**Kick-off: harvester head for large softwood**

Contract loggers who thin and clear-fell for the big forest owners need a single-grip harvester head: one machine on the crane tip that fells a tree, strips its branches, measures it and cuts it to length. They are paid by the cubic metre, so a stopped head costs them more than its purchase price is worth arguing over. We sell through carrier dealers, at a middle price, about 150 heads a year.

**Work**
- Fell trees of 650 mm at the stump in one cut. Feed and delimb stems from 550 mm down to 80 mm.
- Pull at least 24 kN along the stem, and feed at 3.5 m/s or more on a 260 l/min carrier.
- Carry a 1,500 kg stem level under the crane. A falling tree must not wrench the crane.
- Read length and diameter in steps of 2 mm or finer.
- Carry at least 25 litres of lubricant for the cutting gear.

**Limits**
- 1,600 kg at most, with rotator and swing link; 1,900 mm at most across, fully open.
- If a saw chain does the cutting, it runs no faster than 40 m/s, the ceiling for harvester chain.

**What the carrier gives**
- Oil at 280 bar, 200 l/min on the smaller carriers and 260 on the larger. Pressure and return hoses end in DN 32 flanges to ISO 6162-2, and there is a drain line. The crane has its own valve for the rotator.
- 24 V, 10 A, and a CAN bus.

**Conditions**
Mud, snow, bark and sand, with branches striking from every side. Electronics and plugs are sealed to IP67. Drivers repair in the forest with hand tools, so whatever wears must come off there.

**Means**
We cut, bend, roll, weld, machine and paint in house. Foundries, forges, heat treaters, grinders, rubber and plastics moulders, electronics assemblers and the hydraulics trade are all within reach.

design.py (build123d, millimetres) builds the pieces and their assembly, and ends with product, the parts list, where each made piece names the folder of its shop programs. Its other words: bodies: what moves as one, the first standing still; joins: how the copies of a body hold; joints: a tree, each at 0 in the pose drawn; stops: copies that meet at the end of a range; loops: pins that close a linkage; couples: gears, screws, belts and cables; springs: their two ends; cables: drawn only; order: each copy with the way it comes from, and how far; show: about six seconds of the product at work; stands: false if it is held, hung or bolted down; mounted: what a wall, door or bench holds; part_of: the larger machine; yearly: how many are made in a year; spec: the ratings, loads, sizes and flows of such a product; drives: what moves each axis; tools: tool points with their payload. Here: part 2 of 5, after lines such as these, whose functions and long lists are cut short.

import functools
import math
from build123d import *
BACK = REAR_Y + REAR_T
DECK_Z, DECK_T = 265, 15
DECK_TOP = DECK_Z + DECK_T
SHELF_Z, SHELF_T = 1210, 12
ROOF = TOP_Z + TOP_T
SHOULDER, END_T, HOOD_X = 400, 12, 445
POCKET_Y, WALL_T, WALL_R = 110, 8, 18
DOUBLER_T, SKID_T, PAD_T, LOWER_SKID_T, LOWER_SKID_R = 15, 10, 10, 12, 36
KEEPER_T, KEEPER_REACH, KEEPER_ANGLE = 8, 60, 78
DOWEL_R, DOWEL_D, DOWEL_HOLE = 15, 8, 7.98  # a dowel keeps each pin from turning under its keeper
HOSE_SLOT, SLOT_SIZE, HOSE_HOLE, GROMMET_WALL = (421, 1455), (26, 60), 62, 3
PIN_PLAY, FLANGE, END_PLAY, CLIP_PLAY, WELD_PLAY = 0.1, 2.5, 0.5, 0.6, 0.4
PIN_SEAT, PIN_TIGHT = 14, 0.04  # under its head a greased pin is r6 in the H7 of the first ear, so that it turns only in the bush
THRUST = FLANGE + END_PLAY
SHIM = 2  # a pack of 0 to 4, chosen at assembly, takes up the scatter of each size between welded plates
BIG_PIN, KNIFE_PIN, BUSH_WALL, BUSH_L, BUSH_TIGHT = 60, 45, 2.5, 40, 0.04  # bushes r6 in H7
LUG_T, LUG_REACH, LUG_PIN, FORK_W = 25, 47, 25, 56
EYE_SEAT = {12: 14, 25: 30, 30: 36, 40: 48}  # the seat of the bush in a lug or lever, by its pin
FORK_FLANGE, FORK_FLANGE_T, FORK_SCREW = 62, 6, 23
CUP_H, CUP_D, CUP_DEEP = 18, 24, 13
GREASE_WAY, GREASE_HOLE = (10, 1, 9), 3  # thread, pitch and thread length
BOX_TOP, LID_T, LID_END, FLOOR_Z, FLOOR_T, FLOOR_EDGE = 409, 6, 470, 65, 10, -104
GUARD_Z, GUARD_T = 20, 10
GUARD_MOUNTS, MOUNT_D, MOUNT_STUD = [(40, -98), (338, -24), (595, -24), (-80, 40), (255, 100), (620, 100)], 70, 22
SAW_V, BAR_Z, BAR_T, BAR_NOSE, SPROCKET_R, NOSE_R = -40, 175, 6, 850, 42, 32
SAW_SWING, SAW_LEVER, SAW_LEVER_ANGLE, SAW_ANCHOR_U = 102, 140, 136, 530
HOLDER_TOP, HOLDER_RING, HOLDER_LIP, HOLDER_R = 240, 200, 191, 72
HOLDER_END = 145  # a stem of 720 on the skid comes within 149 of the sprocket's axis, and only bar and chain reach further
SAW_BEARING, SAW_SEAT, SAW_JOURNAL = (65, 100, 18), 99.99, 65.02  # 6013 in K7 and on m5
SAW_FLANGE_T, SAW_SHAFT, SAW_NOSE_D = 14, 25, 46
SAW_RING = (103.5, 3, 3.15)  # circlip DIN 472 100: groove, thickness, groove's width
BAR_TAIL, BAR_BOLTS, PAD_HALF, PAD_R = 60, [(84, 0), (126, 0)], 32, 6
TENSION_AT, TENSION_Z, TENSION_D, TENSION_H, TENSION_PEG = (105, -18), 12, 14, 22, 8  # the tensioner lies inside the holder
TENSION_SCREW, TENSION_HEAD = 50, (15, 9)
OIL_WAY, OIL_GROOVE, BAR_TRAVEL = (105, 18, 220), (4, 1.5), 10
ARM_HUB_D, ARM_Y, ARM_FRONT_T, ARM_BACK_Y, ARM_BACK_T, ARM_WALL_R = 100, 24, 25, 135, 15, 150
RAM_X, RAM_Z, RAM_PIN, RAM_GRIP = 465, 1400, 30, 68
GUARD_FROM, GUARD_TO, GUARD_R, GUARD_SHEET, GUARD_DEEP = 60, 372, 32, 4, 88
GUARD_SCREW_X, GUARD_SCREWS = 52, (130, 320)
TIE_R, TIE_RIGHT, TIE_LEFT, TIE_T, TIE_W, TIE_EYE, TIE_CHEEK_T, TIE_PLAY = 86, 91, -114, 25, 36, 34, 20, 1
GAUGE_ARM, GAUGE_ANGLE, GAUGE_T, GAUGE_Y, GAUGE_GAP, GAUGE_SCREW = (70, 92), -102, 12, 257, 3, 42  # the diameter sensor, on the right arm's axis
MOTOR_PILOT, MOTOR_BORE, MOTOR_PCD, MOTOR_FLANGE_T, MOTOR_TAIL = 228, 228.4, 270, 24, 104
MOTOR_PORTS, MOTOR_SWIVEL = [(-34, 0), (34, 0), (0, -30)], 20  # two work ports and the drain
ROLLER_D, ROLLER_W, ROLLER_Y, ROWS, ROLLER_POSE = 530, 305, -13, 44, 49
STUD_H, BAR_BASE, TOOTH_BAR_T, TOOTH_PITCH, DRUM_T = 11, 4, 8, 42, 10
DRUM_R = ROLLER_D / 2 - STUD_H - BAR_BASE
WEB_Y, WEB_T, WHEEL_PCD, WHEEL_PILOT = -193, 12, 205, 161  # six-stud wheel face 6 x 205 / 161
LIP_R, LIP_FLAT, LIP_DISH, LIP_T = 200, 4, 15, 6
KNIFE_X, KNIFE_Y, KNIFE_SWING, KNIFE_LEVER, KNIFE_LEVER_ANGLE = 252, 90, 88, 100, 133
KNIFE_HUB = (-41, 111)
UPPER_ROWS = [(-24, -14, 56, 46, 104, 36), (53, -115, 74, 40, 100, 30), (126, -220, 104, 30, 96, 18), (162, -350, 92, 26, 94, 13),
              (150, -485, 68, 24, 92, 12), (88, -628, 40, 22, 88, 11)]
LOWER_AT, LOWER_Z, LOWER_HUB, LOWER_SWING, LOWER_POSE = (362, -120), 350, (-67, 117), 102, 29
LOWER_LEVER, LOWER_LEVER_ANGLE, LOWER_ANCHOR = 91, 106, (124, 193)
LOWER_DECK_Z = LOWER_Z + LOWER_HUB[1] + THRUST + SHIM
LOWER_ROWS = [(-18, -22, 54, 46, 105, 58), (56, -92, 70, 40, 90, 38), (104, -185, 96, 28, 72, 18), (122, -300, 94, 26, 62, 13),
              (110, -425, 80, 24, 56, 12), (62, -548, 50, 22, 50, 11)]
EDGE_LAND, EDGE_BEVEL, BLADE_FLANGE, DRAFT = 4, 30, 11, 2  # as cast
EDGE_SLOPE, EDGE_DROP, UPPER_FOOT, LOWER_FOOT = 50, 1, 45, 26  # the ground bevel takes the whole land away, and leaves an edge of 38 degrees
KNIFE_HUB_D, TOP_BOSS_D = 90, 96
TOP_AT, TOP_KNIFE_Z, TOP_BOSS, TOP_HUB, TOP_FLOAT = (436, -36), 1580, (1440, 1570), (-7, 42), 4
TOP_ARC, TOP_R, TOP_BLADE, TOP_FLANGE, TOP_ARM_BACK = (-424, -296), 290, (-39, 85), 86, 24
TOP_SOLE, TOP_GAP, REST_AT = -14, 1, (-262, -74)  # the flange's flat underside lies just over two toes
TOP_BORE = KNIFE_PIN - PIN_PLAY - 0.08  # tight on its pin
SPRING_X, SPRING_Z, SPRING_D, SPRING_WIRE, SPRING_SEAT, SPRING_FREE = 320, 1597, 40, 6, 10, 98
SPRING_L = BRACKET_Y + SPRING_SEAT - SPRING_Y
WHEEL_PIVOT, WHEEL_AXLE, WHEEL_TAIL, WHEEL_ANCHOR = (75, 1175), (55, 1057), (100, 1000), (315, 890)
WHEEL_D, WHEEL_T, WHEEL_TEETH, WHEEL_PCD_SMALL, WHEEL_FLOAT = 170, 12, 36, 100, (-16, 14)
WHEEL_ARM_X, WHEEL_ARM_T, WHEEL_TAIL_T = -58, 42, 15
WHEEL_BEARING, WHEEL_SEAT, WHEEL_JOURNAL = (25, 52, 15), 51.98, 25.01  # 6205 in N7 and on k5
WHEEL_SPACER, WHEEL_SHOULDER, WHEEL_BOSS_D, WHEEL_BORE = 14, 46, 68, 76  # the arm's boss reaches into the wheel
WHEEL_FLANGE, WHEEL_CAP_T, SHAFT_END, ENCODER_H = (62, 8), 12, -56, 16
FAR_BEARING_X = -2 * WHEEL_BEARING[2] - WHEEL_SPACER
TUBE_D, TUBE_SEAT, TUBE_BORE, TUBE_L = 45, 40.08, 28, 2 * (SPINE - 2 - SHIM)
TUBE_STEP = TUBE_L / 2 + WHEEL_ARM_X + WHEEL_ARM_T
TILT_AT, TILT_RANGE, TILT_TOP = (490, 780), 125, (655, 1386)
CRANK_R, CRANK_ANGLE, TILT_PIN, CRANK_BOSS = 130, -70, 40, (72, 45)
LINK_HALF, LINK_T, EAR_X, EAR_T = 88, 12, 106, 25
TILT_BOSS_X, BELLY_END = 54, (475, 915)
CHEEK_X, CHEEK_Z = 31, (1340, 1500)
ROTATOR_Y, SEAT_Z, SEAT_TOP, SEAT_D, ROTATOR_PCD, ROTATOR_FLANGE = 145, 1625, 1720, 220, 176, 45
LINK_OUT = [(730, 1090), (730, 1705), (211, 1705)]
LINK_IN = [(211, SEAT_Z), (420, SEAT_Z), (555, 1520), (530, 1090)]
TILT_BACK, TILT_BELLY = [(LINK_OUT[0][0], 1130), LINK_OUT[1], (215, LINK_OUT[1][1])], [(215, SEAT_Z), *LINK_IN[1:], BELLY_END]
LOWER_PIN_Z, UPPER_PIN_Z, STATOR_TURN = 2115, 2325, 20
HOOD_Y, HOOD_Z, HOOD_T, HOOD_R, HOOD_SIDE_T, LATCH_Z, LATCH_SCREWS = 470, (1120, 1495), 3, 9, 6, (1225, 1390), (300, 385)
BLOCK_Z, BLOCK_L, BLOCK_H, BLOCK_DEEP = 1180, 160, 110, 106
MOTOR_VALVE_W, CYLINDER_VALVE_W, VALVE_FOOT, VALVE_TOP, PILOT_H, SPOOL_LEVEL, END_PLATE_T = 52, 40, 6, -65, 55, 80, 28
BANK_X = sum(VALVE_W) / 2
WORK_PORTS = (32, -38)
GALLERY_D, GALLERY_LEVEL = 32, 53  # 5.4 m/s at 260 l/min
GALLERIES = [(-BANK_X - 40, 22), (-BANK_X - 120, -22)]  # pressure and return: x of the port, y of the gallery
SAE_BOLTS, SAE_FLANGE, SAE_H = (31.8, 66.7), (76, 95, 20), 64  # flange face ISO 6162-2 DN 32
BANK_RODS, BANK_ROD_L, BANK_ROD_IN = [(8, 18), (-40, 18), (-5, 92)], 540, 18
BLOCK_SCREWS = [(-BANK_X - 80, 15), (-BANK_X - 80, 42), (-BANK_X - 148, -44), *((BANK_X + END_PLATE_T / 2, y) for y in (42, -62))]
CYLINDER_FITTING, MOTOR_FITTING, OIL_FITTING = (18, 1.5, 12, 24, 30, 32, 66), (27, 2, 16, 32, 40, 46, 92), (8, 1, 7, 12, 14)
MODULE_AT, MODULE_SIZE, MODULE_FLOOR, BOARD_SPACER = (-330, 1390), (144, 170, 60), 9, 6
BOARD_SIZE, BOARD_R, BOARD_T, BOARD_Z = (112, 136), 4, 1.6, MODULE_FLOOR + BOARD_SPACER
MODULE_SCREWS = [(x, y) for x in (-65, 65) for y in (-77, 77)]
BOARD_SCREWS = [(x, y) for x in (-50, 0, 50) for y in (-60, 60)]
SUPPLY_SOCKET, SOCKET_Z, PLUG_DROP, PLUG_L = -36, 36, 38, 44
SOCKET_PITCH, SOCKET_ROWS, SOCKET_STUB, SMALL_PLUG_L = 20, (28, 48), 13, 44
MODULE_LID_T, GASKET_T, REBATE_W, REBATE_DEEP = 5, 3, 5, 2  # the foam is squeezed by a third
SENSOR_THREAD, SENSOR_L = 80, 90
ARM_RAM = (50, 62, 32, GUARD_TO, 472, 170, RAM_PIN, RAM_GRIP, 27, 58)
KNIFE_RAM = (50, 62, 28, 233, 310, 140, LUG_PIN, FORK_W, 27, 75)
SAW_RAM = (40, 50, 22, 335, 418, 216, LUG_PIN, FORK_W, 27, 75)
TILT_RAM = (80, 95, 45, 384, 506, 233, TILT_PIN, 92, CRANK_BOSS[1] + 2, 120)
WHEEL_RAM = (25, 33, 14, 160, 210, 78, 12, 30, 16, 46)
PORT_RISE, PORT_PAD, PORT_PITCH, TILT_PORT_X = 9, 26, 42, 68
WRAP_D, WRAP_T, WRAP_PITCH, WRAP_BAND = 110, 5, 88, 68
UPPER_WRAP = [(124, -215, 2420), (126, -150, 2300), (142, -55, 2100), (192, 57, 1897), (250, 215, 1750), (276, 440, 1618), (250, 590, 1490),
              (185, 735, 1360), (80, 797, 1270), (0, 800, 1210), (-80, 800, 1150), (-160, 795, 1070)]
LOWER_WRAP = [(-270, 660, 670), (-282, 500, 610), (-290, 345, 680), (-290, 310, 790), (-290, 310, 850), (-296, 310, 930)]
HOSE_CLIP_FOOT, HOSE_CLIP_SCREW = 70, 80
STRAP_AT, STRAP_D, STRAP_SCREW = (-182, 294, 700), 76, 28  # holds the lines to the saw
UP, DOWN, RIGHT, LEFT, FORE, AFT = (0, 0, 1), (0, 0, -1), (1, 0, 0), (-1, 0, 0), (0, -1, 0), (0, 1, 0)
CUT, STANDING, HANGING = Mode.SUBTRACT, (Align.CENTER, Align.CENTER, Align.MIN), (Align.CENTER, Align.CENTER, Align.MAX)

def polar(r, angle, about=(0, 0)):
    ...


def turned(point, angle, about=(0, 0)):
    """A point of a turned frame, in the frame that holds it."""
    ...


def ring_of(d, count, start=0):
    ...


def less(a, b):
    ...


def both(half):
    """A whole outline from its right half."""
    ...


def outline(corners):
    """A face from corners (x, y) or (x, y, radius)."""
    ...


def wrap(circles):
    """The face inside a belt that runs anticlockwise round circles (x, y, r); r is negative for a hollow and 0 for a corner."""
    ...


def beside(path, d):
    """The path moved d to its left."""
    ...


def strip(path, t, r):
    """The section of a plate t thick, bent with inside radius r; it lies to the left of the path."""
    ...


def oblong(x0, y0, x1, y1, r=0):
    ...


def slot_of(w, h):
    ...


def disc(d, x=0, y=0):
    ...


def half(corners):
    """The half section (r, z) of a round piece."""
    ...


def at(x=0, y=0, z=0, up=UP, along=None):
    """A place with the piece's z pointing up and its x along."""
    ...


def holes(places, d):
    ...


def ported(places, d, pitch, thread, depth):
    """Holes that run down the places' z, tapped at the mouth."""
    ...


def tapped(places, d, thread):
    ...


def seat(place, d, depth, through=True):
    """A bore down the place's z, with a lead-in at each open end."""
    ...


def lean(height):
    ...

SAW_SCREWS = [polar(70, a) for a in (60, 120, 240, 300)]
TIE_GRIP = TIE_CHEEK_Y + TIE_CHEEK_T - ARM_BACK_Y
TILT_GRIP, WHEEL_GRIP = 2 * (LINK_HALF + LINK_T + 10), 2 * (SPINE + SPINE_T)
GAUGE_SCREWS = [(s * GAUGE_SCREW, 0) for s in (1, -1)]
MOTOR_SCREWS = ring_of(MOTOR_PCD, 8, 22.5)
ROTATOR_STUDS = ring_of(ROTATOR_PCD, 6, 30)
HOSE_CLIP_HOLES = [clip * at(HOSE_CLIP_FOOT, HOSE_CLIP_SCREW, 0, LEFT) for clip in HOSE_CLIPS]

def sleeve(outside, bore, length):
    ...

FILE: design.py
def make_roller_web():
    with BuildPart() as part:
        extrude(disc(2 * (DRUM_R - DRUM_T) - WELD_PLAY), WEB_T)
        holes([(0, 0)], WHEEL_PILOT + 0.3)
        holes(ring_of(WHEEL_PCD, 6), 21)
        holes(ring_of(376, 3), 56)
    return part.part


LIP_PATH = [(DRUM_R - DRUM_T - 2.5, 0), (LIP_R + LIP_FLAT, -LIP_DISH), (LIP_R, -LIP_DISH)]


def make_roller_lip():
    with BuildPart() as part:
        revolve(half(LIP_PATH + beside(LIP_PATH, LIP_T)[::-1]), Axis.Z)
    return part.part


def make_tooth_bar():
    top, first = BAR_BASE + STUD_H, -ROLLER_W / 2 + 16
    teeth = [(first + TOOTH_PITCH * k + dx, y, r) for k in range(7) for dx, y, r in ((-13, BAR_BASE, 4), (-6, top, 0), (6, top, 0), (13, BAR_BASE, 4))]
    with BuildPart() as part:
        extrude(outline([(-ROLLER_W / 2, 0), (-ROLLER_W / 2, BAR_BASE), *teeth, (ROLLER_W / 2, BAR_BASE), (ROLLER_W / 2, 0)]), TOOTH_BAR_T / 2, both=True)
    return part.part


# Knives: the pivot is the origin and z = 0 is the parting of the mould
def blade_section(rows, k):
    x, y, width, wall, top, low = rows[k]
    a, b = rows[max(k - 1, 0)], rows[min(k + 1, len(rows) - 1)]
    out = Vector(a[1] - b[1], b[0] - a[0]).normalized()
    spot = lambda n, z: Vector(x, y, z) + out * n
    back = [spot(wall - 3, top - EDGE_BEVEL), spot(wall + (width - wall) * 0.22, BLADE_FLANGE + (top - EDGE_BEVEL) * 0.22), spot(width - 2, BLADE_FLANGE)]
    rest = [back[-1], spot(width, 0), spot(width - 2, -BLADE_FLANGE + 1), spot(wall, -low), spot(lean(low) + 1, -low), spot(0, 0), spot(lean(top), top), spot(lean(top) + EDGE_LAND, top), back[0]]
    return Wire([Edge.make_bezier(back[0], spot(wall, BLADE_FLANGE + 4), back[2]), *(Edge.make_line(p, q) for p, q in zip(rest, rest[1:]))])


def blade(rows):
    return Solid.make_loft([blade_section(rows, k) for k in range(len(rows))])


def bevel_width(height):
    return height / math.tan(math.radians(EDGE_SLOPE))


def bevel_foot(lower):
    """The level line from which a swinging knife's bevel rises to the edge. It runs from the tip, and swings off the blade before the hub."""
    rows, level = (LOWER_ROWS, LOWER_FOOT) if lower else (UPPER_ROWS, UPPER_FOOT)
    ridge = blade(rows).edges().sort_by_distance((*rows[2][:2], rows[2][4]))[0]
    points = []
    for share, off in [*((1 - k / 10, 0) for k in range(8)), (0.24, 0), (0.2, 2), (0.16, 10)]:
        p, way = ridge @ share, ridge % share
        points.append(Vector(p.X, p.Y, level) + Vector(-way.Y, way.X).normalized() * (bevel_width(p.Z - EDGE_DROP - level) + off))
    return Edge.make_spline(points)


def grind_bevel(foot, top):
    way, height = foot % 0, top + 1 - (foot @ 0).Z
    sweep(Plane(foot @ 0, (-way.Y, way.X, 0), way) * outline([(0, 0), (bevel_width(height), height), (0, height)]), foot, mode=CUT)


def cast_hub(r, low, high):
    return half([(0, low), (r - lean(low), low, 3), (r, 0), (r - lean(high), high, 3), (0, high)])


@functools.cache
def knife_blank(lower):
    """A swinging knife as it is cast: hub, blade and lever."""
    rows, hub, eye = (LOWER_ROWS, LOWER_HUB, polar(LOWER_LEVER, LOWER_LEVER_ANGLE)) if lower else (UPPER_ROWS, KNIFE_HUB, polar(KNIFE_LEVER, KNIFE_LEVER_ANGLE))
    reach = math.hypot(*rows[-1][:2]) - 12
    lever = lambda z: Plane.XY.offset(z) * wrap([(0, 0, 31 - lean(z)), (*eye, 25 - lean(z))])
    with BuildPart() as part:
        add(blade(rows))
        revolve(half([(0, -60), (reach - 24, -60), (reach, 0), (reach - 3, 52, 40), (reach - 55, 140), (0, 140)]), Axis.Z, mode=Mode.INTERSECT)
        revolve(cast_hub(KNIFE_HUB_D / 2, *hub), Axis.Z)
        loft([lever(-LUG_T / 2), lever(0), lever(LUG_T / 2)], ruled=True)
    return part.part


def make_right_knife():
    with BuildPart() as part:
        add(knife_blank(False))
        grind_bevel(bevel_foot(False), UPPER_ROWS[0][4])
        seat(at(z=KNIFE_HUB[1]), KNIFE_PIN + 2 * BUSH_WALL, KNIFE_HUB[1] - KNIFE_HUB[0])
        holes([polar(KNIFE_LEVER, KNIFE_LEVER_ANGLE)], EYE_SEAT[LUG_PIN])
    return part.part


def make_left_knife():
    with BuildPart() as part:
        add(mirror(make_right_knife(), Plane.YZ, mode=Mode.PRIVATE))
    return part.part


def make_lower_knife():
    with BuildPart() as part:
        add(knife_blank(True))
        grind_bevel(bevel_foot(True), LOWER_ROWS[0][4])
        seat(at(z=LOWER_HUB[1]), KNIFE_PIN + 2 * BUSH_WALL, LOWER_HUB[1] - LOWER_HUB[0])
        holes([polar(LOWER_LEVER, LOWER_LEVER_ANGLE)], EYE_SEAT[LUG_PIN])
    return part.part


@functools.cache
def top_knife_blank():
    low, top = TOP_BLADE
    section = [(0, 0), (lean(low), low), (20, low), (30, TOP_SOLE, 8), (TOP_FLANGE - 1, TOP_SOLE), (TOP_FLANGE, 0), (TOP_FLANGE - 1, 11), (28, 14, 14), (23, top - EDGE_BEVEL),
               (lean(top) + EDGE_LAND, top), (lean(top), top)]
    start = Plane((*TOP_ARC, 0), x_dir=(*polar(1, 30), 0), z_dir=(*polar(1, -60), 0))
    sector = lambda z: Plane.XY.offset(z) * outline([polar(abs(z) * 0.12, 93, TOP_ARC), polar(700, 44, polar(abs(z) * 0.12, 93, TOP_ARC)), polar(700, 143, polar(abs(z) * 0.12, 93, TOP_ARC))])
    arm = lambda z: Plane.XY.offset(z) * outline([(0, -38 + lean(z)), (0, TOP_ARM_BACK - lean(z)), (-300, TOP_ARM_BACK - lean(z)), (-300, -6), (-212, -64 + lean(z))])
    with BuildPart() as part:
        revolve(start * outline([(TOP_R + c[0], *c[1:]) for c in section]), Axis((*TOP_ARC, 0), UP), 125)
        loft([sector(low - 1), sector(0), sector(top + 1)], ruled=True, mode=Mode.INTERSECT)
        loft([arm(TOP_HUB[0] + 1), arm(0), arm(TOP_HUB[1] - 2)], ruled=True)
        revolve(cast_hub(TOP_BOSS_D / 2, *TOP_HUB), Axis.Z)
    return part.part


SPRING_POCKET, SPRING_THREAD = (SPRING_X - TOP_AT[0], TOP_ARM_BACK - SPRING_SEAT, SPRING_Z - TOP_KNIFE_Z), 37


def top_bevel_foot():
    top = TOP_BLADE[1]
    r = TOP_R + lean(top) + bevel_width(top - EDGE_DROP - UPPER_FOOT)
    return Edge.make_three_point_arc(*((*polar(r, angle, TOP_ARC), UPPER_FOOT) for angle in (40, 90, 148)))


def make_top_knife():
    pocket, r = at(*SPRING_POCKET, AFT), SPRING_D / 2 + 0.1
    with BuildPart() as part:
        add(top_knife_blank())
        grind_bevel(top_bevel_foot(), TOP_BLADE[1])
        seat(at(z=TOP_HUB[1]), TOP_BORE, TOP_HUB[1] - TOP_HUB[0])
        revolve(pocket * half([(0, 20), (r, 20), (r, 0), (0, -r / math.tan(math.radians(59)))]), Axis.Z.located(pocket), mode=CUT)
        tapped([pocket], 16, SPRING_THREAD)
    return part.part


def make_knife_spring():
    with BuildPart() as part:
        extrude(disc(SPRING_D), SPRING_L)
        holes([(0, 0)], SPRING_D - 2 * SPRING_WIRE)
    return part.part


# Pins: z = 0 is the kept end or the underside of the head, and the shank points down
def kept_pin(d, length):
    r = (d - PIN_PLAY) / 2
    with BuildPart() as part:
        revolve(half([(0, 0), (r - 1, 0), (r, -1), (r, 3 - length), (r - 2, -length), (0, -length)]), Axis.Z)
        tapped([(0, 0)], 12, 24)
        extrude(disc(DOWEL_D + 0.1, -DOWEL_R), -10, mode=CUT)
    return part.part


def relief(r):
    """The run-out for the grinding wheel under a head."""
    return [(r - 0.3, 0), (r - 0.3, -2), (r, -2)]


def capped_pin(length, head_d, head_h):
    r = (KNIFE_PIN - PIN_PLAY) / 2
    with BuildPart() as part:
        revolve(half([(0, head_h), (head_d / 2 - 2, head_h), (head_d / 2, head_h - 2), (head_d / 2, 0), *relief(r), (r, 1 - length), (r - 1, -length), (0, -length)]), Axis.Z)
        tapped([at(0, 0, -length, DOWN)], 12, 28)
    return part.part


def clip_sizes(d):
    """Groove, outside and thickness of the circlip for a pin: DIN 471, or DIN 6799 on the smallest."""
    return {12: (9, 18.5, 1.1), 25: (23.9, 32, 1.2), 30: (28.6, 38, 1.5), 40: (37.5, 49, 1.75)}[d]


def grease_way(top, level):
    """A way from a nipple on the axis at z = top to the pin's side at z = level."""
    ported([(0, 0, top)], *GREASE_WAY, top - level + GREASE_HOLE)
    extrude(at(0, 0, level, AFT) * disc(GREASE_HOLE), BIG_PIN, mode=CUT)


def clip_pin(d, grip, greased=True):
    """The head of a greased one is a cup that guards the nipple."""
    r, (groove, _, t) = (d - PIN_PLAY) / 2, clip_sizes(d)
    a, b = -grip - CLIP_PLAY, -grip - CLIP_PLAY - 0.1 - t
    head, h, seat = (r + 6, CUP_H, (d + PIN_TIGHT) / 2) if greased else (r + 4, 5, None)
    neck = [*relief(seat), (seat, -PIN_SEAT), (r, -PIN_SEAT - 1)] if greased else relief(r)
    with BuildPart() as part:
        revolve(half([(0, h), (head - 1, h), (head, h - 1), (head, 0), *neck, (r, a), (groove / 2, a), (groove / 2, b), (r, b), (r, b - 3), (r - 1, b - 4), (0, b - 4)]), Axis.Z)
        if greased:
            extrude(Plane.XY.offset(h) * disc(CUP_D), -CUP_DEEP, mode=CUT)
            grease_way(h - CUP_DEEP, -grip / 2)
    return part.part


def make_arm_pin():
    return kept_pin(BIG_PIN, DOUBLER_T + BACK)


TILT_PIN_L = 2 * (EAR_X + EAR_T) + SHIM


def make_tilt_pin():
    """It runs through both ears and both bosses."""
    with BuildPart() as part:
        add(kept_pin(BIG_PIN, TILT_PIN_L))
        tapped([at(0, 0, -TILT_PIN_L, DOWN)], 12, 28)
    return part.part


def make_knife_pin():
    return kept_pin(KNIFE_PIN, ROOF - SHELF_Z)


LOWER_HEAD, LOWER_PIN_L = (84, 28), LOWER_DECK_Z + DECK_T - DECK_Z


def make_lower_knife_pin():
    with BuildPart() as part:
        add(capped_pin(LOWER_PIN_L, *LOWER_HEAD))
        extrude(Plane.XY.offset(LOWER_HEAD[1]) * disc(CUP_D), -CUP_DEEP, mode=CUT)
        grease_way(LOWER_HEAD[1] - CUP_DEEP, -LOWER_PIN_L / 3)
    return part.part


def make_top_knife_pin():
    return capped_pin(TOP_KNIFE_Z + TOP_HUB[1] - TOP_BOSS[0] + THRUST, 54, 4)


def make_fork_pin():
    """A screw through its flange holds it in the cylinder's fork, so that it turns only in the bush."""
    r, flange, t = (LUG_PIN - PIN_PLAY) / 2, FORK_FLANGE / 2, FORK_FLANGE_T
    with BuildPart() as part:
        revolve(half([(0, t), (flange - 1, t), (flange, t - 1), (flange, 0), *relief(r), (r, 1 - FORK_W), (r - 1, -FORK_W), (0, -FORK_W)]), Axis.Z)
        holes([(FORK_SCREW, 0)], 9)
        grease_way(t, -FORK_W / 2)
    return part.part


def make_tie_pin():
    return clip_pin(RAM_PIN, TIE_GRIP + SHIM)


def make_arm_cylinder_pin():
    return clip_pin(RAM_PIN, RAM_GRIP + SHIM)


def make_crank_pin():
    return clip_pin(TILT_PIN, TILT_RAM[7])


def make_tilt_cylinder_pin():
    return clip_pin(TILT_PIN, TILT_GRIP + SHIM)


def make_wheel_arm_pin():
    return clip_pin(LUG_PIN, WHEEL_GRIP + SHIM, greased=False)


def make_small_pin():
    return clip_pin(12, WHEEL_RAM[7], greased=False)


def make_pin_keeper():
    with BuildPart() as part:
        extrude(wrap([(0, 0, 38), (KEEPER_REACH, 0, 17)]), KEEPER_T)
        holes([(0, 0), (KEEPER_REACH, 0)], 13.5)
        holes([(-DOWEL_R, 0)], DOWEL_HOLE)
    return part.part


def make_pin_cap():
    with BuildPart() as part:
        revolve(half([(6.75, 0), (34, 0), (34, 4), (26, 11), (13.45, 11), (6.75, 4.3)]), Axis.Z)
    return part.part


# Measuring unit
WHEEL_ARM_AXLE, WHEEL_ARM_TAIL = less(WHEEL_AXLE, WHEEL_PIVOT), less(WHEEL_TAIL, WHEEL_PIVOT)
ENCODER_SCREWS = [(0, 31), (0, -31)]


def wheel_arm_body():
    return wrap([(0, 0, 28), (*WHEEL_ARM_AXLE, 38)])


def make_wheel_arm():
    """A bearing lies on each side of a shoulder, so that the wheel is held both ways."""
    boss, width = -WHEEL_ARM_X, WHEEL_BEARING[2]
    with BuildPart() as part:
        extrude(wheel_arm_body(), WHEEL_ARM_T)
        extrude(wrap([(*WHEEL_ARM_AXLE, 38), (*WHEEL_ARM_TAIL, 14)]), WHEEL_TAIL_T)
        extrude(disc(WHEEL_BOSS_D, *WHEEL_ARM_AXLE), boss)
        seat(at(z=WHEEL_ARM_T), 40, WHEEL_ARM_T)
        holes([WHEEL_ARM_AXLE], WHEEL_SHOULDER)
        seat(at(*WHEEL_ARM_AXLE, boss), WHEEL_SEAT, width, through=False)
        seat(at(*WHEEL_ARM_AXLE, 0, DOWN), WHEEL_SEAT, boss - width - WHEEL_SPACER, through=False)
        holes([WHEEL_ARM_TAIL], EYE_SEAT[12])
        tapped([at(*turned(p, 0, WHEEL_ARM_AXLE), 0, DOWN) for p in ENCODER_SCREWS], 4, 8)
    return part.part


def make_wheel_arm_tube():
    with BuildPart() as part:
        add(sleeve(TUBE_D, TUBE_BORE, TUBE_L))
        revolve(half([(TUBE_SEAT / 2 - 1, 0), (TUBE_D, 0), (TUBE_D, TUBE_STEP), (TUBE_SEAT / 2, TUBE_STEP), (TUBE_SEAT / 2, 1)]), Axis.Z, mode=CUT)
    return part.part


def make_wheel_shaft():
    """Its origin is the middle of the wheel."""
    r, spigot, (flange, t), face, far = WHEEL_JOURNAL / 2, WHEEL_BORE / 2 - 0.2, WHEEL_FLANGE, WHEEL_T / 2, FAR_BEARING_X
    with BuildPart() as part:
        revolve(half([(0, face + t), (flange, face + t), (flange, face), (spigot, face), (spigot, 2), (16, 2), (16, 0), (r, 0), (r, far + 3), (8.8, far + 3), (8.8, far),
                      (10, far), (10, SHAFT_END + 1.2), (8.8, SHAFT_END), (0, SHAFT_END)]), Axis.Z)
        holes(ring_of(WHEEL_PCD_SMALL, 3), 9)
        tapped([at(0, 0, SHAFT_END, DOWN)], 6, 8)  # the encoder's magnet
    return part.part


def make_measuring_wheel():
    step = 360 / WHEEL_TEETH
    with BuildPart() as part:
        extrude(outline([c for k in range(WHEEL_TEETH) for c in (polar(WHEEL_D / 2, step * k - 0.4), polar(WHEEL_D / 2, step * k + 0.4), (*polar(WHEEL_D / 2 - 10, step * (k + 0.5)), 1.5))]), WHEEL_T)
        holes([(0, 0)], WHEEL_BORE)
        holes(ring_of(WHEEL_PCD_SMALL, 3), 9)
    return part.part


def make_wheel_cap():
    with BuildPart() as part:
        revolve(half([(0, 0), (WHEEL_FLANGE[0], 0), (WHEEL_FLANGE[0], 4), (57, WHEEL_CAP_T), (40, WHEEL_CAP_T), (20, 24), (0, 24)]), Axis.Z)
        holes(ring_of(WHEEL_PCD_SMALL, 3), 9)
    return part.part


# Saw unit: the sprocket's axis is the origin, x runs along the bar, z is the product's
def make_saw_hub():
    bore, seat = SAW_JOURNAL, HOLDER_RING + 2 * SAW_BEARING[2]
    with BuildPart() as part:
        revolve(half([(SAW_NOSE_D / 2, DECK_TOP + SAW_FLANGE_T), (85, DECK_TOP + SAW_FLANGE_T), (85, DECK_TOP), (39, DECK_TOP), (39, seat), (bore / 2, seat), (bore / 2, HOLDER_RING),
                      (31, HOLDER_RING), (31, HOLDER_RING - 2.6), (bore / 2, HOLDER_RING - 2.6), (bore / 2, 194), (bore / 2 - 1, 193), (SAW_NOSE_D / 2, 193)]), Axis.Z)
        holes([(*p, DECK_TOP) for p in SAW_SCREWS], 13.5)
    return part.part


def holder_outline():
    end, side = HOLDER_END - PAD_R, PAD_HALF - PAD_R
    return wrap([(0, 0, HOLDER_R), (90, -PAD_HALF - 40, -40), (end, -side, PAD_R), (end, side, PAD_R), (90, PAD_HALF + 40, -40)])


def make_holder_lever():
    eye = polar(SAW_LEVER, SAW_LEVER_ANGLE)
    with BuildPart() as part:
        extrude(wrap([(0, 0, 42), (*eye, 24)]), LUG_T)
        holes([(0, 0)], 2 * HOLDER_R + WELD_PLAY)
        holes([eye], EYE_SEAT[LUG_PIN])
    return part.part


OIL_PORT = at(OIL_WAY[0], PAD_HALF, OIL_WAY[2], AFT)
TENSION_PORT = at(HOLDER_END, TENSION_AT[1], BAR_Z + BAR_T + TENSION_Z, RIGHT)


def holder_pad():
    return oblong(BAR_TAIL, -PAD_HALF, HOLDER_END, PAD_HALF, PAD_R)


def tension_pocket():
    return Pos(*TENSION_AT) * Rot(0, 0, 90) * slot_of(TENSION_D + 0.2, TENSION_D + 0.2 + 2 * BAR_TRAVEL)


def make_bar_holder():
    pad, (head, deep) = BAR_Z + BAR_T, TENSION_HEAD
    with BuildPart() as part:
        extrude(Plane.XY.offset(HOLDER_LIP) * holder_outline(), HOLDER_TOP - HOLDER_LIP)
        extrude(Plane.XY.offset(pad) * holder_pad(), HOLDER_LIP - pad)
        seat(at(0, 0, HOLDER_LIP, DOWN), SAW_SEAT, HOLDER_RING - HOLDER_LIP + 2 * SAW_BEARING[2], through=False)
        extrude(Plane.XY.offset(HOLDER_RING) * disc(SAW_RING[0]), -SAW_RING[2], mode=CUT)
        holes([(0, 0, HOLDER_TOP)], 90)
        tapped([at(*p, pad, DOWN) for p in BAR_BOLTS], 12, 24)
        extrude(Plane.XY.offset(pad) * tension_pocket(), TENSION_H + 0.5, mode=CUT)
        extrude(TENSION_PORT * disc(head), -deep, mode=CUT)
        extrude(TENSION_PORT * disc(9), -deep - TENSION_SCREW - 2, mode=CUT)
        extrude(at(*OIL_WAY, DOWN) * disc(4), OIL_WAY[2] - BAR_Z, mode=CUT)
        extrude(at(*OIL_WAY[:2], pad, UP, AFT) * slot_of(OIL_GROOVE[0], OIL_GROOVE[0] + 2 * BAR_TRAVEL), OIL_GROOVE[1], mode=CUT)  # follows the bar as it is tensioned
        ported([OIL_PORT], 8, 1, 9, 16)
    return part.part


def make_bar_clamp():
    with BuildPart() as part:
        extrude(holder_pad(), 10)
        holes(BAR_BOLTS, 13.5)
    return part.part


def make_chain_tensioner():
    """The tension screw draws it along its pocket, and its peg takes the bar with it."""
    r, peg = TENSION_D / 2, TENSION_PEG / 2
    with BuildPart() as part:
        revolve(half([(0, 0.5 - BAR_T), (peg - 0.5, 0.5 - BAR_T), (peg, 1 - BAR_T), (peg, 0), (r, 0), (r, TENSION_H - 1), (r - 1, TENSION_H), (0, TENSION_H)]), Axis.Z)
        holes([at(0, 0, TENSION_Z, RIGHT)], 8)
    return part.part


def make_chain_catcher():
    with BuildPart() as part:
        extrude(disc(110), 5)
        holes([(0, 0)], 11)
    return part.part


# Tilt frame
def make_tilt_side():
    with BuildPart() as part:
        extrude(outline([(*LINK_OUT[0], 60), (*LINK_OUT[1], WALL_R + WALL_T), LINK_OUT[2], LINK_IN[0], (*LINK_IN[1], WALL_R), (*LINK_IN[2], WALL_R), (*LINK_IN[3], 200),
                         polar(62, 160, TILT_AT), polar(62, -38, TILT_AT)]), LINK_T)
        extrude(disc(130, *TILT_AT), LINK_T)
        holes([TILT_AT], 105 + WELD_PLAY)
        holes([TILT_TOP], 75 + WELD_PLAY)
        holes([(655, 1480), (560, 1010)], 20)
    return part.part


def tilt_strip(path):
    with BuildPart() as part:
        extrude(Plane.YZ * strip(path, WALL_T, WALL_R), LINK_HALF, both=True)
        extrude(Plane.XY.offset(SEAT_Z - 1) * disc(SEAT_D, 0, ROTATOR_Y), SEAT_TOP - SEAT_Z, mode=CUT)
    return part.part


def make_tilt_back():
    with BuildPart() as part:
        add(tilt_strip(TILT_BACK))
        extrude(HOSE_CLIP_HOLES[0] * disc(8), -WALL_T, mode=CUT)
    return part.part


def make_tilt_belly():
    return tilt_strip(TILT_BELLY)


def make_tilt_cheek():
    """It stands between back and belly, and carries the inner end of a cylinder boss."""
    (y0, z0), (y1, z1) = beside(LINK_IN[-2:], WALL_T)
    belly = [(y0 + (y1 - y0) * (z - z0) / (z1 - z0), z) for z in CHEEK_Z[::-1]]
    with BuildPart() as part:
        extrude(outline([*((TILT_BACK[0][0] - WALL_T, z) for z in CHEEK_Z), *belly]), LINK_T)
        holes([TILT_TOP], 75 + WELD_PLAY)
    return part.part


def make_rotator_seat():
    with BuildPart() as part:
        add(sleeve(SEAT_D, 130, SEAT_TOP - SEAT_Z))
        tapped([(*p, SEAT_TOP - SEAT_Z) for p in ROTATOR_STUDS], 16, 28)
    return part.part


def make_tilt_boss():
    return sleeve(105, BIG_PIN + 2 * BUSH_WALL, EAR_X - THRUST - SHIM - TILT_BOSS_X)


def make_tilt_cylinder_boss():
    return sleeve(75, TILT_PIN, TILT_GRIP / 2 - CHEEK_X)


# Hood, manifold and control module
HOOD_PATH = [(HOOD_Y, HOOD_Z[0]), (HOOD_Y, HOOD_Z[1]), (BACK, HOOD_Z[1])]

def make_hood():
    with BuildPart() as part:
        extrude(Plane.YZ * strip(HOOD_PATH, HOOD_T, HOOD_R), HOOD_X - HOOD_SIDE_T, both=True)
    return part.part


def make_hood_side():
    with BuildPart() as part:
        extrude(outline([(BACK, HOOD_Z[0]), (*HOOD_PATH[0], 4), (*HOOD_PATH[1], HOOD_R + HOOD_T), HOOD_PATH[2]]), HOOD_SIDE_T)
        holes([(y, z) for y in LATCH_SCREWS for z in LATCH_Z], 6)
    return part.part


def make_hood_rim():
    with BuildPart() as part:
        extrude(strip([(BACK + 10, HOOD_Z[0]), HOOD_PATH[0], HOOD_PATH[1], (BACK + 10, HOOD_Z[1])], 20, 4), 20)
    return part.part


INLETS = [at(x, BLOCK_H / 2, GALLERY_LEVEL, AFT) for x, _ in GALLERIES]
SAE_HOLES = [(s * SAE_BOLTS[0] / 2, t * SAE_BOLTS[1] / 2) for s in (1, -1) for t in (1, -1)]


def make_manifold():
    """It leads the two main hoses into the galleries of the valve bank. It is drawn from behind: z points away from the rear plate, and y down."""
    with BuildPart() as part:
        extrude(oblong(-BANK_X - BLOCK_L, -BLOCK_H / 2, -BANK_X, BLOCK_H / 2), BLOCK_DEEP)
        for (x, y), inlet in zip(GALLERIES, INLETS):
            extrude(inlet * disc(GALLERY_D), y - BLOCK_H / 2 - GALLERY_D / 2 + 2, mode=CUT)
            extrude(at(-BANK_X, y, GALLERY_LEVEL, RIGHT) * disc(GALLERY_D), x + BANK_X, mode=CUT)
            tapped([inlet * Pos(*p) for p in SAE_HOLES], 12, 23)
        tapped([at(-BANK_X, *p, RIGHT) for p in BANK_RODS], 12, BANK_ROD_IN + 3)
        holes(BLOCK_SCREWS[:3], 11)
    return part.part


def module_room(wider=0):
    x, y = MODULE_SIZE[0] / 2 + wider, MODULE_SIZE[1] / 2 + wider
    return oblong(14 - x, 10 - y, x - 14, y - 10, 12 + wider)


# One socket for each valve, for the pump and for each sensor
SIDE_SOCKETS = [at(MODULE_SIZE[0] / 2, SOCKET_PITCH * (3 - k), z, RIGHT) for k in range(7) for z in SOCKET_ROWS[::-1]]
SMALL_SOCKETS = SIDE_SOCKETS + [at(SOCKET_PITCH * k, MODULE_SIZE[1] / 2, SOCKET_Z, AFT) for k in range(3)]
BIG_SOCKET = at(SUPPLY_SOCKET, MODULE_SIZE[1] / 2, SOCKET_Z, AFT, UP)


def module_outline():
    x, y = MODULE_SIZE[0] / 2, MODULE_SIZE[1] / 2
    return oblong(-x, -y, x, y, 8)


def make_module_case():
    h = MODULE_SIZE[2]
    with BuildPart() as part:
        extrude(module_outline(), h)
        extrude(Plane.XY.offset(h) * module_room(), MODULE_FLOOR - h, mode=CUT)
        extrude(Plane.XY.offset(h) * module_room(REBATE_W), -REBATE_DEEP, mode=CUT)
        tapped([(*p, MODULE_FLOOR) for p in BOARD_SCREWS], 3, 6)
        holes(MODULE_SCREWS, 6.6)
        for places, d in (([BIG_SOCKET], 20), (SMALL_SOCKETS, 12)):
            with Locations(*places):
                Cylinder(d / 2, 18, align=HANGING, mode=CUT)
    return part.part


def make_module_lid():
    with BuildPart() as part:
        extrude(module_outline(), MODULE_LID_T)
        holes(MODULE_SCREWS, 6.6)
    return part.part


def make_module_gasket():
    with BuildPart() as part:
        extrude(module_room(REBATE_W), GASKET_T)
        extrude(module_room(), GASKET_T, mode=CUT)
    return part.part


def make_control_board():
    x, y = BOARD_SIZE
    with BuildPart() as part:
        extrude(oblong(-x / 2, -y / 2, x / 2, y / 2, BOARD_R), BOARD_T)
        holes(BOARD_SCREWS, 3.2)
    return part.part


# Bought cylinders: the pin is the origin and lies along x, the rod leaves toward +z
def eye(pin, width, slot, reach):
    """An eye or, with a slot, a fork; its neck runs to z = reach."""
    r = pin * 0.95
    extrude(Plane.YZ * wrap([(0, 0, r), *([(r * 0.8, reach, 0), (-r * 0.8, reach, 0)] if reach > 0 else [(-r * 0.8, reach, 0), (r * 0.8, reach, 0)])]), width / 2, both=True)
    if slot:
        with Locations((0, 0, -math.copysign(pin * 0.4, reach))):
            Box(slot, 3 * pin, 2 * abs(reach), mode=CUT)
    extrude(Plane.YZ * disc(pin), width, both=True, mode=CUT)
    if pin == LUG_PIN:
        holes([at(0, 0, math.copysign(FORK_SCREW, reach), RIGHT)], 8)  # the screw of the pin's flange


def ram_ports(ram):
    """The places of the two ports; those of the tilt cylinder point along the barrel."""
    if ram == TILT_RAM:
        return [at(TILT_PORT_X, s * PORT_PITCH / 2, ram[9]) for s in (1, -1)]
    return [at(ram[1] / 2 + PORT_RISE, 0, ram[9] + PORT_PITCH * k, RIGHT) for k in (0, 1)]


def port_holes(places, fitting):
    ported(places, *fitting[:3], fitting[2] + 0.5)


def barrel(ram, eye_width=None):
    bore, outside, rod, length, _, stroke, pin, width, slot, first = ram
    start, inner, pad = pin * (1.4 if eye_width else 2.2), length - 16, PORT_PAD / 2
    with BuildPart() as part:
        eye(pin, eye_width or width, 0 if eye_width else slot, start + 2)
        revolve(half([(0, start), (outside / 2 - 3, start), (outside / 2, start + 3), (outside / 2, length - 2), (outside / 2 - 2, length), (rod / 2 + 0.05, length),
                      (rod / 2 + 0.05, inner), (bore / 2, inner), (bore / 2, inner - stroke - 18), (0, inner - stroke - 18)]), Axis.Z)
        if ram == TILT_RAM:
            extrude(Plane.XY.offset(first) * oblong(outside / 4, -PORT_PITCH / 2 - pad, TILT_PORT_X + pad, PORT_PITCH / 2 + pad, 4), -PORT_PAD)
        else:
            extrude(Plane.XY.offset(first - pad) * oblong(outside / 4, -pad, outside / 2 + PORT_RISE, pad), PORT_PITCH + PORT_PAD)
        extrude(Plane.XY.offset(first - 1) * disc(PORT_RISE, outside / 2 + PORT_RISE / 2 - 1, 0), inner - first)  # pipe to the rod side
        extrude(Plane.XY.offset(inner) * disc(bore), -stroke - 18, mode=CUT)
        port_holes(ram_ports(ram), CYLINDER_FITTING)
    return part.part


def piston_rod(ram):
    bore, _, rod, length, shortest, stroke, pin, width, slot, _ = ram
    end, neck = length - 16 - stroke - 18 - shortest, -pin * 3
    with BuildPart() as part:
        eye(pin, width, slot, neck)
        revolve(half([(0, neck + 1), (rod / 2, neck + 1), (rod / 2, end + 18), (bore / 2 - 0.05, end + 18), (bore / 2 - 0.05, end), (0, end)]), Axis.Z)
    return part.part


def make_arm_cylinder():
    with BuildPart() as part:
        add(barrel(ARM_RAM, 31))
        for z in GUARD_SCREWS:
            for side in (1, -1):
                extrude(at(0, side * GUARD_R, z, (0, side, 0)) * oblong(24, -12, 64, 12), -20)
                extrude(at(GUARD_SCREW_X, side * GUARD_R, z, (0, side, 0)) * disc(10), -16, mode=CUT)
    return part.part


def make_arm_piston_rod():
    return piston_rod(ARM_RAM)


def make_knife_cylinder():
    return barrel(KNIFE_RAM)


def make_knife_piston_rod():
    return piston_rod(KNIFE_RAM)


def make_saw_cylinder():
    return barrel(SAW_RAM)


def make_saw_piston_rod():
    return piston_rod(SAW_RAM)


def make_tilt_cylinder():
    return barrel(TILT_RAM, 58)


def make_tilt_piston_rod():
    return piston_rod(TILT_RAM)


def make_wheel_cylinder():
    return barrel(WHEEL_RAM)


def make_wheel_piston_rod():
    return piston_rod(WHEEL_RAM)


# Bought motors. The feed motor's origin is its mounting face, and z points to the roller
HUB_FACE = ARM_Y - WEB_Y
FEED_PORTS = [at(*p, -MOTOR_TAIL, DOWN, AFT) for p in MOTOR_PORTS]


def make_feed_motor():
    r = MOTOR_PILOT / 2
    with BuildPart() as part:
        revolve(half([(0, -MOTOR_TAIL), (90, -MOTOR_TAIL), (r, -84, 8), (r, 0), (152, 0), (152, MOTOR_FLANGE_T), (112, MOTOR_FLANGE_T), (108, 80, 20), (84, 130, 20), (84, HUB_FACE - 27),
                      (40, HUB_FACE - 27), (40, 100), (50, 100), (50, 70), (0, 70)]), Axis.Z)
        holes(MOTOR_SCREWS, 17.5)
        port_holes(FEED_PORTS[:2], MOTOR_FITTING)
        port_holes(FEED_PORTS[2:], CYLINDER_FITTING)
    return part.part


def make_feed_motor_hub():
    r = WHEEL_PILOT / 2 - 0.1
    with BuildPart() as part:
        revolve(half([(0, 70.05), (49.9, 70.05), (49.9, 99.95), (39.95, 99.95), (39.95, HUB_FACE - 25), (122, HUB_FACE - 25), (122, HUB_FACE), (r, HUB_FACE), (r, HUB_FACE + 20),
                      (r - 3, HUB_FACE + 23), (r - 10, HUB_FACE + 23), (r - 14, HUB_FACE + 18), (14, HUB_FACE + 21), (12, HUB_FACE + 17), (0, HUB_FACE + 17)]), Axis.Z)
        with Locations(*((*p, HUB_FACE) for p in ring_of(WHEEL_PCD, 6))):
            Cylinder(10, 40, align=STANDING)
    return part.part


SAW_MOTOR_Z, SAW_PORT_U, SAW_PORT_V = DECK_TOP + SAW_FLANGE_T, 87, 5
SAW_PORTS = [at(SAW_PORT_U, SAW_PORT_V + v, z, RIGHT) for v, z in ((27, 366), (-27, 366), (0, 329))]  # two work ports and the drain
SAW_SHAFT_END = BAR_Z - 4.5  # short of the sprocket's face, so that the screw clamps the sprocket
SAW_MOTOR_HEAD = at(0, 0, SAW_MOTOR_Z + 24, (math.sin(math.radians(40)), 0, math.cos(math.radians(40))), AFT)


def make_saw_motor():
    with BuildPart() as part:
        revolve(half([(12.55, 195), (22.9, 195), (22.9, SAW_MOTOR_Z), (85, SAW_MOTOR_Z), (85, SAW_MOTOR_Z + 14), (46, SAW_MOTOR_Z + 14), (44, SAW_MOTOR_Z + 45, 10),
                      (0, SAW_MOTOR_Z + 55), (0, 280), (17, 280), (17, 265), (12.55, 265)]), Axis.Z)
        extrude(SAW_MOTOR_HEAD * Pos(0, 0, 12) * oblong(-42, -40, 42, 40, 22), 58)
        extrude(Plane.YZ.offset(SAW_PORT_U) * Pos(SAW_PORT_V, 0) * outline(both([(18, 313, 10), (46, 350, 12), (46, 386, 12)])), -50)
        port_holes(SAW_PORTS[:2], MOTOR_FITTING)
        port_holes(SAW_PORTS[2:], CYLINDER_FITTING)
        holes([(*p, SAW_MOTOR_Z) for p in SAW_SCREWS], 13.5)
    return part.part


def make_saw_motor_shaft():
    with BuildPart() as part:
        revolve(half([(0, SAW_SHAFT_END), (SAW_SHAFT / 2, SAW_SHAFT_END), (SAW_SHAFT / 2, 265.05), (16.9, 265.05), (16.9, 279.95), (0, 279.95)]), Axis.Z)
        extrude(Plane.XY.offset(BAR_Z - 3) * oblong(10, -4, 15.5, 4), 14)  # key 8 x 7
        extrude(Plane.XY.offset(BAR_Z + 11) * disc(32), 6)
        extrude(Plane.XY.offset(SAW_SHAFT_END) * disc(10), 22, mode=CUT)
    return part.part


def make_drive_sprocket():
    with BuildPart() as part:
        extrude(disc(2 * SPROCKET_R), 16)
        with PolarLocations(31, 13):
            Hole(3)
        holes([(0, 0)], SAW_SHAFT)
        extrude(oblong(10, -4, 15.8, 4), 16, mode=CUT)
    return part.part


def make_saw_bar():
    with BuildPart() as part:
        extrude(wrap([(BAR_TAIL + 28, 0, 28), (300, 0, 49.9), (BAR_NOSE, 0, NOSE_R - 0.6), (300, 0, 49.9)]), BAR_T)
        extrude(oblong(BAR_BOLTS[0][0] - BAR_TRAVEL - 7, -6.25, BAR_BOLTS[1][0] + BAR_TRAVEL + 7, 6.25, 6.25), BAR_T, mode=CUT)
        holes([TENSION_AT], TENSION_PEG + 0.2)
        holes([OIL_WAY[:2]], 4)
        extrude(Plane.XY.offset(1.9) * disc(2 * NOSE_R + 2, BAR_NOSE, 0), 2.2, mode=CUT)
        extrude(disc(20, BAR_NOSE, 0), BAR_T)
    return part.part


def make_nose_sprocket():
    with BuildPart() as part:
        extrude(disc(2 * NOSE_R), 2)
        holes([(0, 0)], 20.1)
    return part.part


def make_saw_chain():
    loop = lambda d: wrap([(0, 0, SPROCKET_R + d), (300, 0, 50 + d), (BAR_NOSE, 0, NOSE_R + d), (300, 0, 50 + d)])
    run = loop(5).outer_wire()
    with BuildPart() as part:
        with BuildSketch():
            add(loop(6))
            with Locations(*(at(*(run @ (k / 46)), UP, run % (k / 46)) for k in range(46))):
                Rectangle(14, 8)  # cutters
            add(loop(0), mode=CUT)
        extrude(amount=8)
    return part.part


# Bought rotator and swing link, on the rotator's axis at the product's heights
def make_rotator_shaft():
    top = SEAT_TOP + ROTATOR_FLANGE
    with BuildPart() as part:
        revolve(half([(0, SEAT_TOP - 6), (64.8, SEAT_TOP - 6), (64.8, SEAT_TOP), (108, SEAT_TOP), (108, top), (68, top), (68, 1824), (49.95, 1824), (49.95, 1870.05), (79.9, 1870.05),
                      (79.9, 1949.95), (0, 1949.95)]), Axis.Z)
        for side in (1, -1):
            extrude(Plane.XY.offset(SEAT_TOP + 6) * oblong(side * 100, -26, side * 176, 26, 5), 58)
        for angle in (60, 120, 240, 300):
            extrude(Plane.XY.offset(SEAT_TOP) * disc(110, *polar(152, angle)), ROTATOR_FLANGE, mode=CUT)
        port = at(*polar(76, 300), 1786, (*polar(1, 300), 0), UP)  # between two studs
        extrude(port * disc(34), -16)
        extrude(port * disc(16), -6, mode=CUT)
        holes([(*p, top) for p in ROTATOR_STUDS], 17.5)
    return part.part


def make_rotator_housing():
    with BuildPart() as part:
        revolve(half([(50, 1826), (96, 1826), (100, 1856), (112, 1856), (112, 1906), (94, 1906), (94, 1966), (112, 1966), (112, 2010, 8), (90, 2028), (0, 2028), (0, 1950), (80, 1950),
                      (80, 1870), (50, 1870)]), Axis.Z)
        with Locations(*((*p, 1838) for p in ring_of(196, 14))):
            Cylinder(10, 130, align=STANDING)
        for side in (1, -1):
            cheek = at(0, side * 52, 0, (0, side, 0), (-side, 0, 0))
            extrude(cheek * wrap([(-72, 1985, 0), (72, 1985, 0), (0, LOWER_PIN_Z, 58)]), 40)
            extrude(cheek * disc(84, 0, LOWER_PIN_Z), 48)
            extrude(cheek * oblong(-42, 1985, 42, 2030, 20), 58)
            for x in (-20, 20):
                extrude(cheek * Pos(0, 0, 58) * disc(20, x, 2008), -6, mode=CUT)
        extrude(Plane.XZ * disc(KNIFE_PIN, 0, LOWER_PIN_Z), 112, both=True)
    return part.part


def make_swing_link():
    with BuildPart() as part:
        extrude(Plane.XZ * wrap([(0, LOWER_PIN_Z, 72), (74, 2200, 0), (74, 2228, 0), (-74, 2228, 0), (-74, 2200, 0)]), 51.95, both=True)
        for side in (1, -1):
            cheek = at(side * 62, 0, 0, (side, 0, 0), (0, side, 0))
            extrude(cheek * wrap([(-50, 2195, 0), (50, 2195, 0), (0, UPPER_PIN_Z, 72)]), 36)
            extrude(cheek * disc(96, 0, UPPER_PIN_Z), 50)
        extrude(Plane.XZ * disc(KNIFE_PIN + 0.1, 0, LOWER_PIN_Z), 60, both=True, mode=CUT)
        extrude(Plane.YZ * disc(KNIFE_PIN + 0.1, 0, UPPER_PIN_Z), 120, both=True, mode=CUT)
    return part.part


def make_link_hanger():
    with BuildPart() as part:
        extrude(Plane.YZ * disc(110, 0, UPPER_PIN_Z), 61.95, both=True)
        for x in (-42, -19, 4, 27):
            extrude(Plane.YZ.offset(x) * disc(176, 0, UPPER_PIN_Z), 15)
        extrude(Plane.YZ * outline([(-60, 2375), (60, 2375), (75, 2470, 30), (20, 2730, 10), (-150, 2730, 10), (-150, 2600, 30), (-100, 2440, 30)]), 58, both=True)
        extrude(Plane.YZ * disc(KNIFE_PIN, 0, UPPER_PIN_Z), 118, both=True)
    return part.part


def stations(points, step):
    """Planes across the curve through the points, a step apart and free of twist."""
    path, side, planes = Edge.make_spline([Vector(p) for p in points]), Vector(RIGHT), []
    count = round(path.length / step)
    for k in range(count + 1):
        way = path % (k / count)
        side = (side - way * side.dot(way)).normalized()
        planes.append(Plane(path @ (k / count), side, way))
    return planes


def spiral_guard(points):
    """A plastic band wound left-handed round the hoses that follow the points."""
    planes = stations(points, WRAP_PITCH / 12)
    rails = [[plane.from_local_coords((*polar(WRAP_D / 2 - r, -30 * k), s * WRAP_BAND / 2)) for k, plane in enumerate(planes)]
             for r, s in ((0, -1), (0, 1), (WRAP_T, 1), (WRAP_T, -1))]
    curves = [Edge.make_spline(rail, parameters=list(range(len(planes)))) for rail in rails]
    faces = [Face.make_surface_from_curves(a, b) for a, b in zip(curves, curves[1:] + curves[:1])]
    with BuildPart() as part:
        add(Solid(Shell(faces + [Face(Wire.make_polygon([rail[end] for rail in rails])) for end in (0, -1)])).fix())
    return part.part


def make_upper_hose_guard():
    return spiral_guard(UPPER_WRAP)


def make_lower_hose_guard():
    return spiral_guard(LOWER_WRAP)


def make_hose_clip():
    with BuildPart() as part:
        extrude(disc(WRAP_D + 20), 15, both=True)
        extrude(oblong(HOSE_CLIP_FOOT - 8, -20, HOSE_CLIP_FOOT, HOSE_CLIP_SCREW + 15), 15, both=True)
        holes([(0, 0)], WRAP_D)
        extrude(at(HOSE_CLIP_FOOT, HOSE_CLIP_SCREW, 0, LEFT) * disc(9), 8, mode=CUT)
    return part.part


def make_hose_strap():
    """The hoses run along x, and the foot lies on z = 0."""
    middle = Plane.YZ * Pos(0, STRAP_AT[1] - BACK)
    with BuildPart() as part:
        extrude(oblong(-STRAP_SCREW - 14, -18, STRAP_SCREW + 14, 18, 6), 8)
        extrude(Plane.YZ * wrap([(-18, 0, 0), (18, 0, 0), (0, STRAP_AT[1] - BACK, STRAP_D / 2 + 7)]), 14, both=True)
        extrude(middle * disc(STRAP_D), 14, both=True, mode=CUT)
        holes([(s * STRAP_SCREW, 0) for s in (1, -1)], 9)
    return part.part


def grommet(shape):
    """shape gives the hole's outline, widened all round; the plate lies from z = 0 to DECK_T."""
    with BuildPart() as part:
        extrude(shape(0), DECK_T)
        for z in (-2, DECK_T):
            extrude(Plane.XY.offset(z) * shape(1.5), 2)
        extrude(Plane.XY.offset(-2) * shape(-GROMMET_WALL), DECK_T + 4, mode=CUT)
    return part.part


def make_round_grommet():
    return grommet(lambda d: disc(HOSE_HOLE + 2 * d))


def make_edge_grommet():
    """A strip that clips onto the saw lid's rear edge, which lies along z."""
    with BuildPart() as part:
        extrude(outline([(-12, -3), (3, -3, 3), (3, LID_T + 3, 3), (-12, LID_T + 3), (-12, LID_T), (0, LID_T), (0, 0), (-12, 0)]), 120)
    return part.part


def make_slot_grommet():
    return grommet(lambda d: slot_of(*(size + 2 * d for size in SLOT_SIZE)))


# Small bought parts
def round_part(corners):
    with BuildPart() as part:
        revolve(half(corners), Axis.Z)
    return part.part


def tube(bore, outside, length):
    return round_part([(bore / 2, 0), (outside / 2, 0), (outside / 2, length), (bore / 2, length)])


def bush(d, wall, length, flange):
    r = (d + BUSH_TIGHT) / 2 + wall
    return round_part([(d / 2, flange), (d / 2 + 3 * wall, flange), (d / 2 + 3 * wall, 0), (r, 0), (r, flange - length), (d / 2, flange - length)])


def make_big_bush():
    return bush(BIG_PIN, BUSH_WALL, BUSH_L, FLANGE)


def make_knife_bush():
    return bush(KNIFE_PIN, BUSH_WALL, BUSH_L, FLANGE)


def make_small_bush():
    return bush(LUG_PIN, 1.5, 25, 1.5)


def eye_bush(pin, length):
    """A greased one has a groove under the pin's grease hole."""
    r, outside = pin / 2, (EYE_SEAT[pin] + BUSH_TIGHT) / 2
    groove = [(r, 5), (r + 0.8, 4), (r + 0.8, -4), (r, -5)] if pin > 12 else []
    return round_part([(r, -length / 2), (outside, -length / 2), (outside, length / 2), (r, length / 2), *groove])


def make_eye_bush_12():
    return eye_bush(12, WHEEL_TAIL_T)


def make_eye_bush_25():
    return eye_bush(LUG_PIN, LUG_T)


def make_eye_bush_30():
    return eye_bush(RAM_PIN, TIE_T)


def make_eye_bush_40():
    return eye_bush(TILT_PIN, CRANK_BOSS[1])


SHIM_OUTSIDE = {25: 35, 30: 42, 40: 50, 45: 55, 60: 75}


def shim(d):
    return tube(d, SHIM_OUTSIDE[d], SHIM)


def circlip(groove, outside, t, gap):
    with BuildPart() as part:
        add(tube(groove, outside, t))
        extrude(oblong(0, -gap / 2, outside, gap / 2), t, mode=CUT)
    return part.part


def make_circlip_25():
    return circlip(*clip_sizes(25), 3)


def make_circlip_30():
    return circlip(*clip_sizes(30), 3)


def make_circlip_40():
    return circlip(*clip_sizes(40), 4)


def make_circlip_65():
    return circlip(62, 76, 2.5, 5)


def make_circlip_100():
    groove, t, _ = SAW_RING
    with BuildPart() as part:
        extrude(disc(groove), t)
        holes([(2.8, 0)], groove - 11.2)  # it tapers from a width of 8.4 toward the gap
        extrude(oblong(0, -6, groove, 6), t, mode=CUT)
    return part.part


def make_e_clip():
    return circlip(*clip_sizes(12), 7.6)


def make_saw_bearing_inner():
    return tube(SAW_BEARING[0], 82, SAW_BEARING[2])


def make_saw_bearing_outer():
    return tube(82.1, *SAW_BEARING[1:])


def make_wheel_bearing_inner():
    return tube(WHEEL_BEARING[0], 34, WHEEL_BEARING[2])


def make_wheel_bearing_outer():
    return tube(34.1, *WHEEL_BEARING[1:])


def make_wheel_spacer():
    return tube(WHEEL_BEARING[0] + 0.1, 32, WHEEL_SPACER)


MOUNT_H = FLOOR_Z - GUARD_Z - GUARD_T


def make_guard_mount():
    h, r = MOUNT_H, MOUNT_D / 2
    return round_part([(5, 0), (r, 0), (r, h), (5, h), (5, h + MOUNT_STUD), (0, h + MOUNT_STUD), (0, 18), (5, 18)])


def make_tilt_buffer():
    h = SEAT_Z - ROOF
    return round_part([(0, -14), (6, -14), (6, 0), (30, 0), (30, 6), (20, h, 8), (0, h)])


def make_proximity_sensor():
    return round_part([(0, 0), (9, 0), (9, SENSOR_THREAD), (6, SENSOR_THREAD), (6, SENSOR_L), (0, SENSOR_L)])


def encoder(screws, d, screw_hole):
    with BuildPart() as part:
        extrude(wrap([(*screws[0], 7), (0, 0, 29), (*screws[1], 7), (0, 0, 29)]), 4)
        extrude(disc(d), ENCODER_H)
        holes(screws, screw_hole)
    return part.part


def make_length_encoder():
    return encoder(ENCODER_SCREWS, 44, 4.5)


def make_diameter_sensor():
    return encoder(GAUGE_SCREWS, 54, 6.6)


def make_sensor_spacer():
    return tube(6.6, 12, GAUGE_Y + GAUGE_GAP - BACK)


def make_encoder_magnet():
    return round_part([(0, -6), (3, -6), (3, 0), (5, 0), (5, 1), (0, 1)])


WORK_PLACES = [at(0, y, BLOCK_DEEP) for y in WORK_PORTS]
VALVE_SOCKET = at(0, VALVE_TOP - PILOT_H, SPOOL_LEVEL, FORE)
PUMP_SOCKET = at(0, -55, 28, FORE)


def valve_section(width, fitting):
    """A slice of the valve bank, in the manifold's axes. Its spool lies along y, under the head with the two pilot valves."""
    with BuildPart() as part:
        extrude(Plane.YZ * oblong(VALVE_TOP, VALVE_FOOT, BLOCK_H / 2, BLOCK_DEEP, 4), width / 2, both=True)
        extrude(Plane.YZ * oblong(VALVE_TOP - PILOT_H, 16, VALVE_TOP, BLOCK_DEEP - 8, 6), width / 2 - 2, both=True)
        extrude(at(0, BLOCK_H / 2, SPOOL_LEVEL, AFT) * disc(width - 10), 20)
        extrude(VALVE_SOCKET * disc(12), SOCKET_STUB)
        holes([at(0, y, GALLERY_LEVEL, RIGHT) for _, y in GALLERIES], GALLERY_D)
        holes([at(0, *p, RIGHT) for p in BANK_RODS], 13)
        port_holes(WORK_PLACES, fitting)
    return part.part


def make_motor_valve():
    return valve_section(MOTOR_VALVE_W, MOTOR_FITTING)


def make_cylinder_valve():
    return valve_section(CYLINDER_VALVE_W, CYLINDER_FITTING)


def make_valve_end_plate():
    with BuildPart() as part:
        extrude(oblong(BANK_X, VALVE_TOP - 10, BANK_X + END_PLATE_T, BLOCK_H / 2), BLOCK_DEEP)
        holes([at(BANK_X, *p, RIGHT) for p in BANK_RODS], 13)
        holes(BLOCK_SCREWS[3:], 11)
    return part.part


def hose_fitting(fitting):
    """A straight adapter with the hose's union nut on it."""
    d, _, thread, flats, length, *_ = fitting
    with BuildPart() as part:
        extrude(hexagon(flats), length)
        extrude(disc(d), -thread)
        holes([(0, 0)], fitting_bore(d))
    return part.part


def fitting_bore(d):
    return {8: 4, 18: 12, 27: 20}[d]
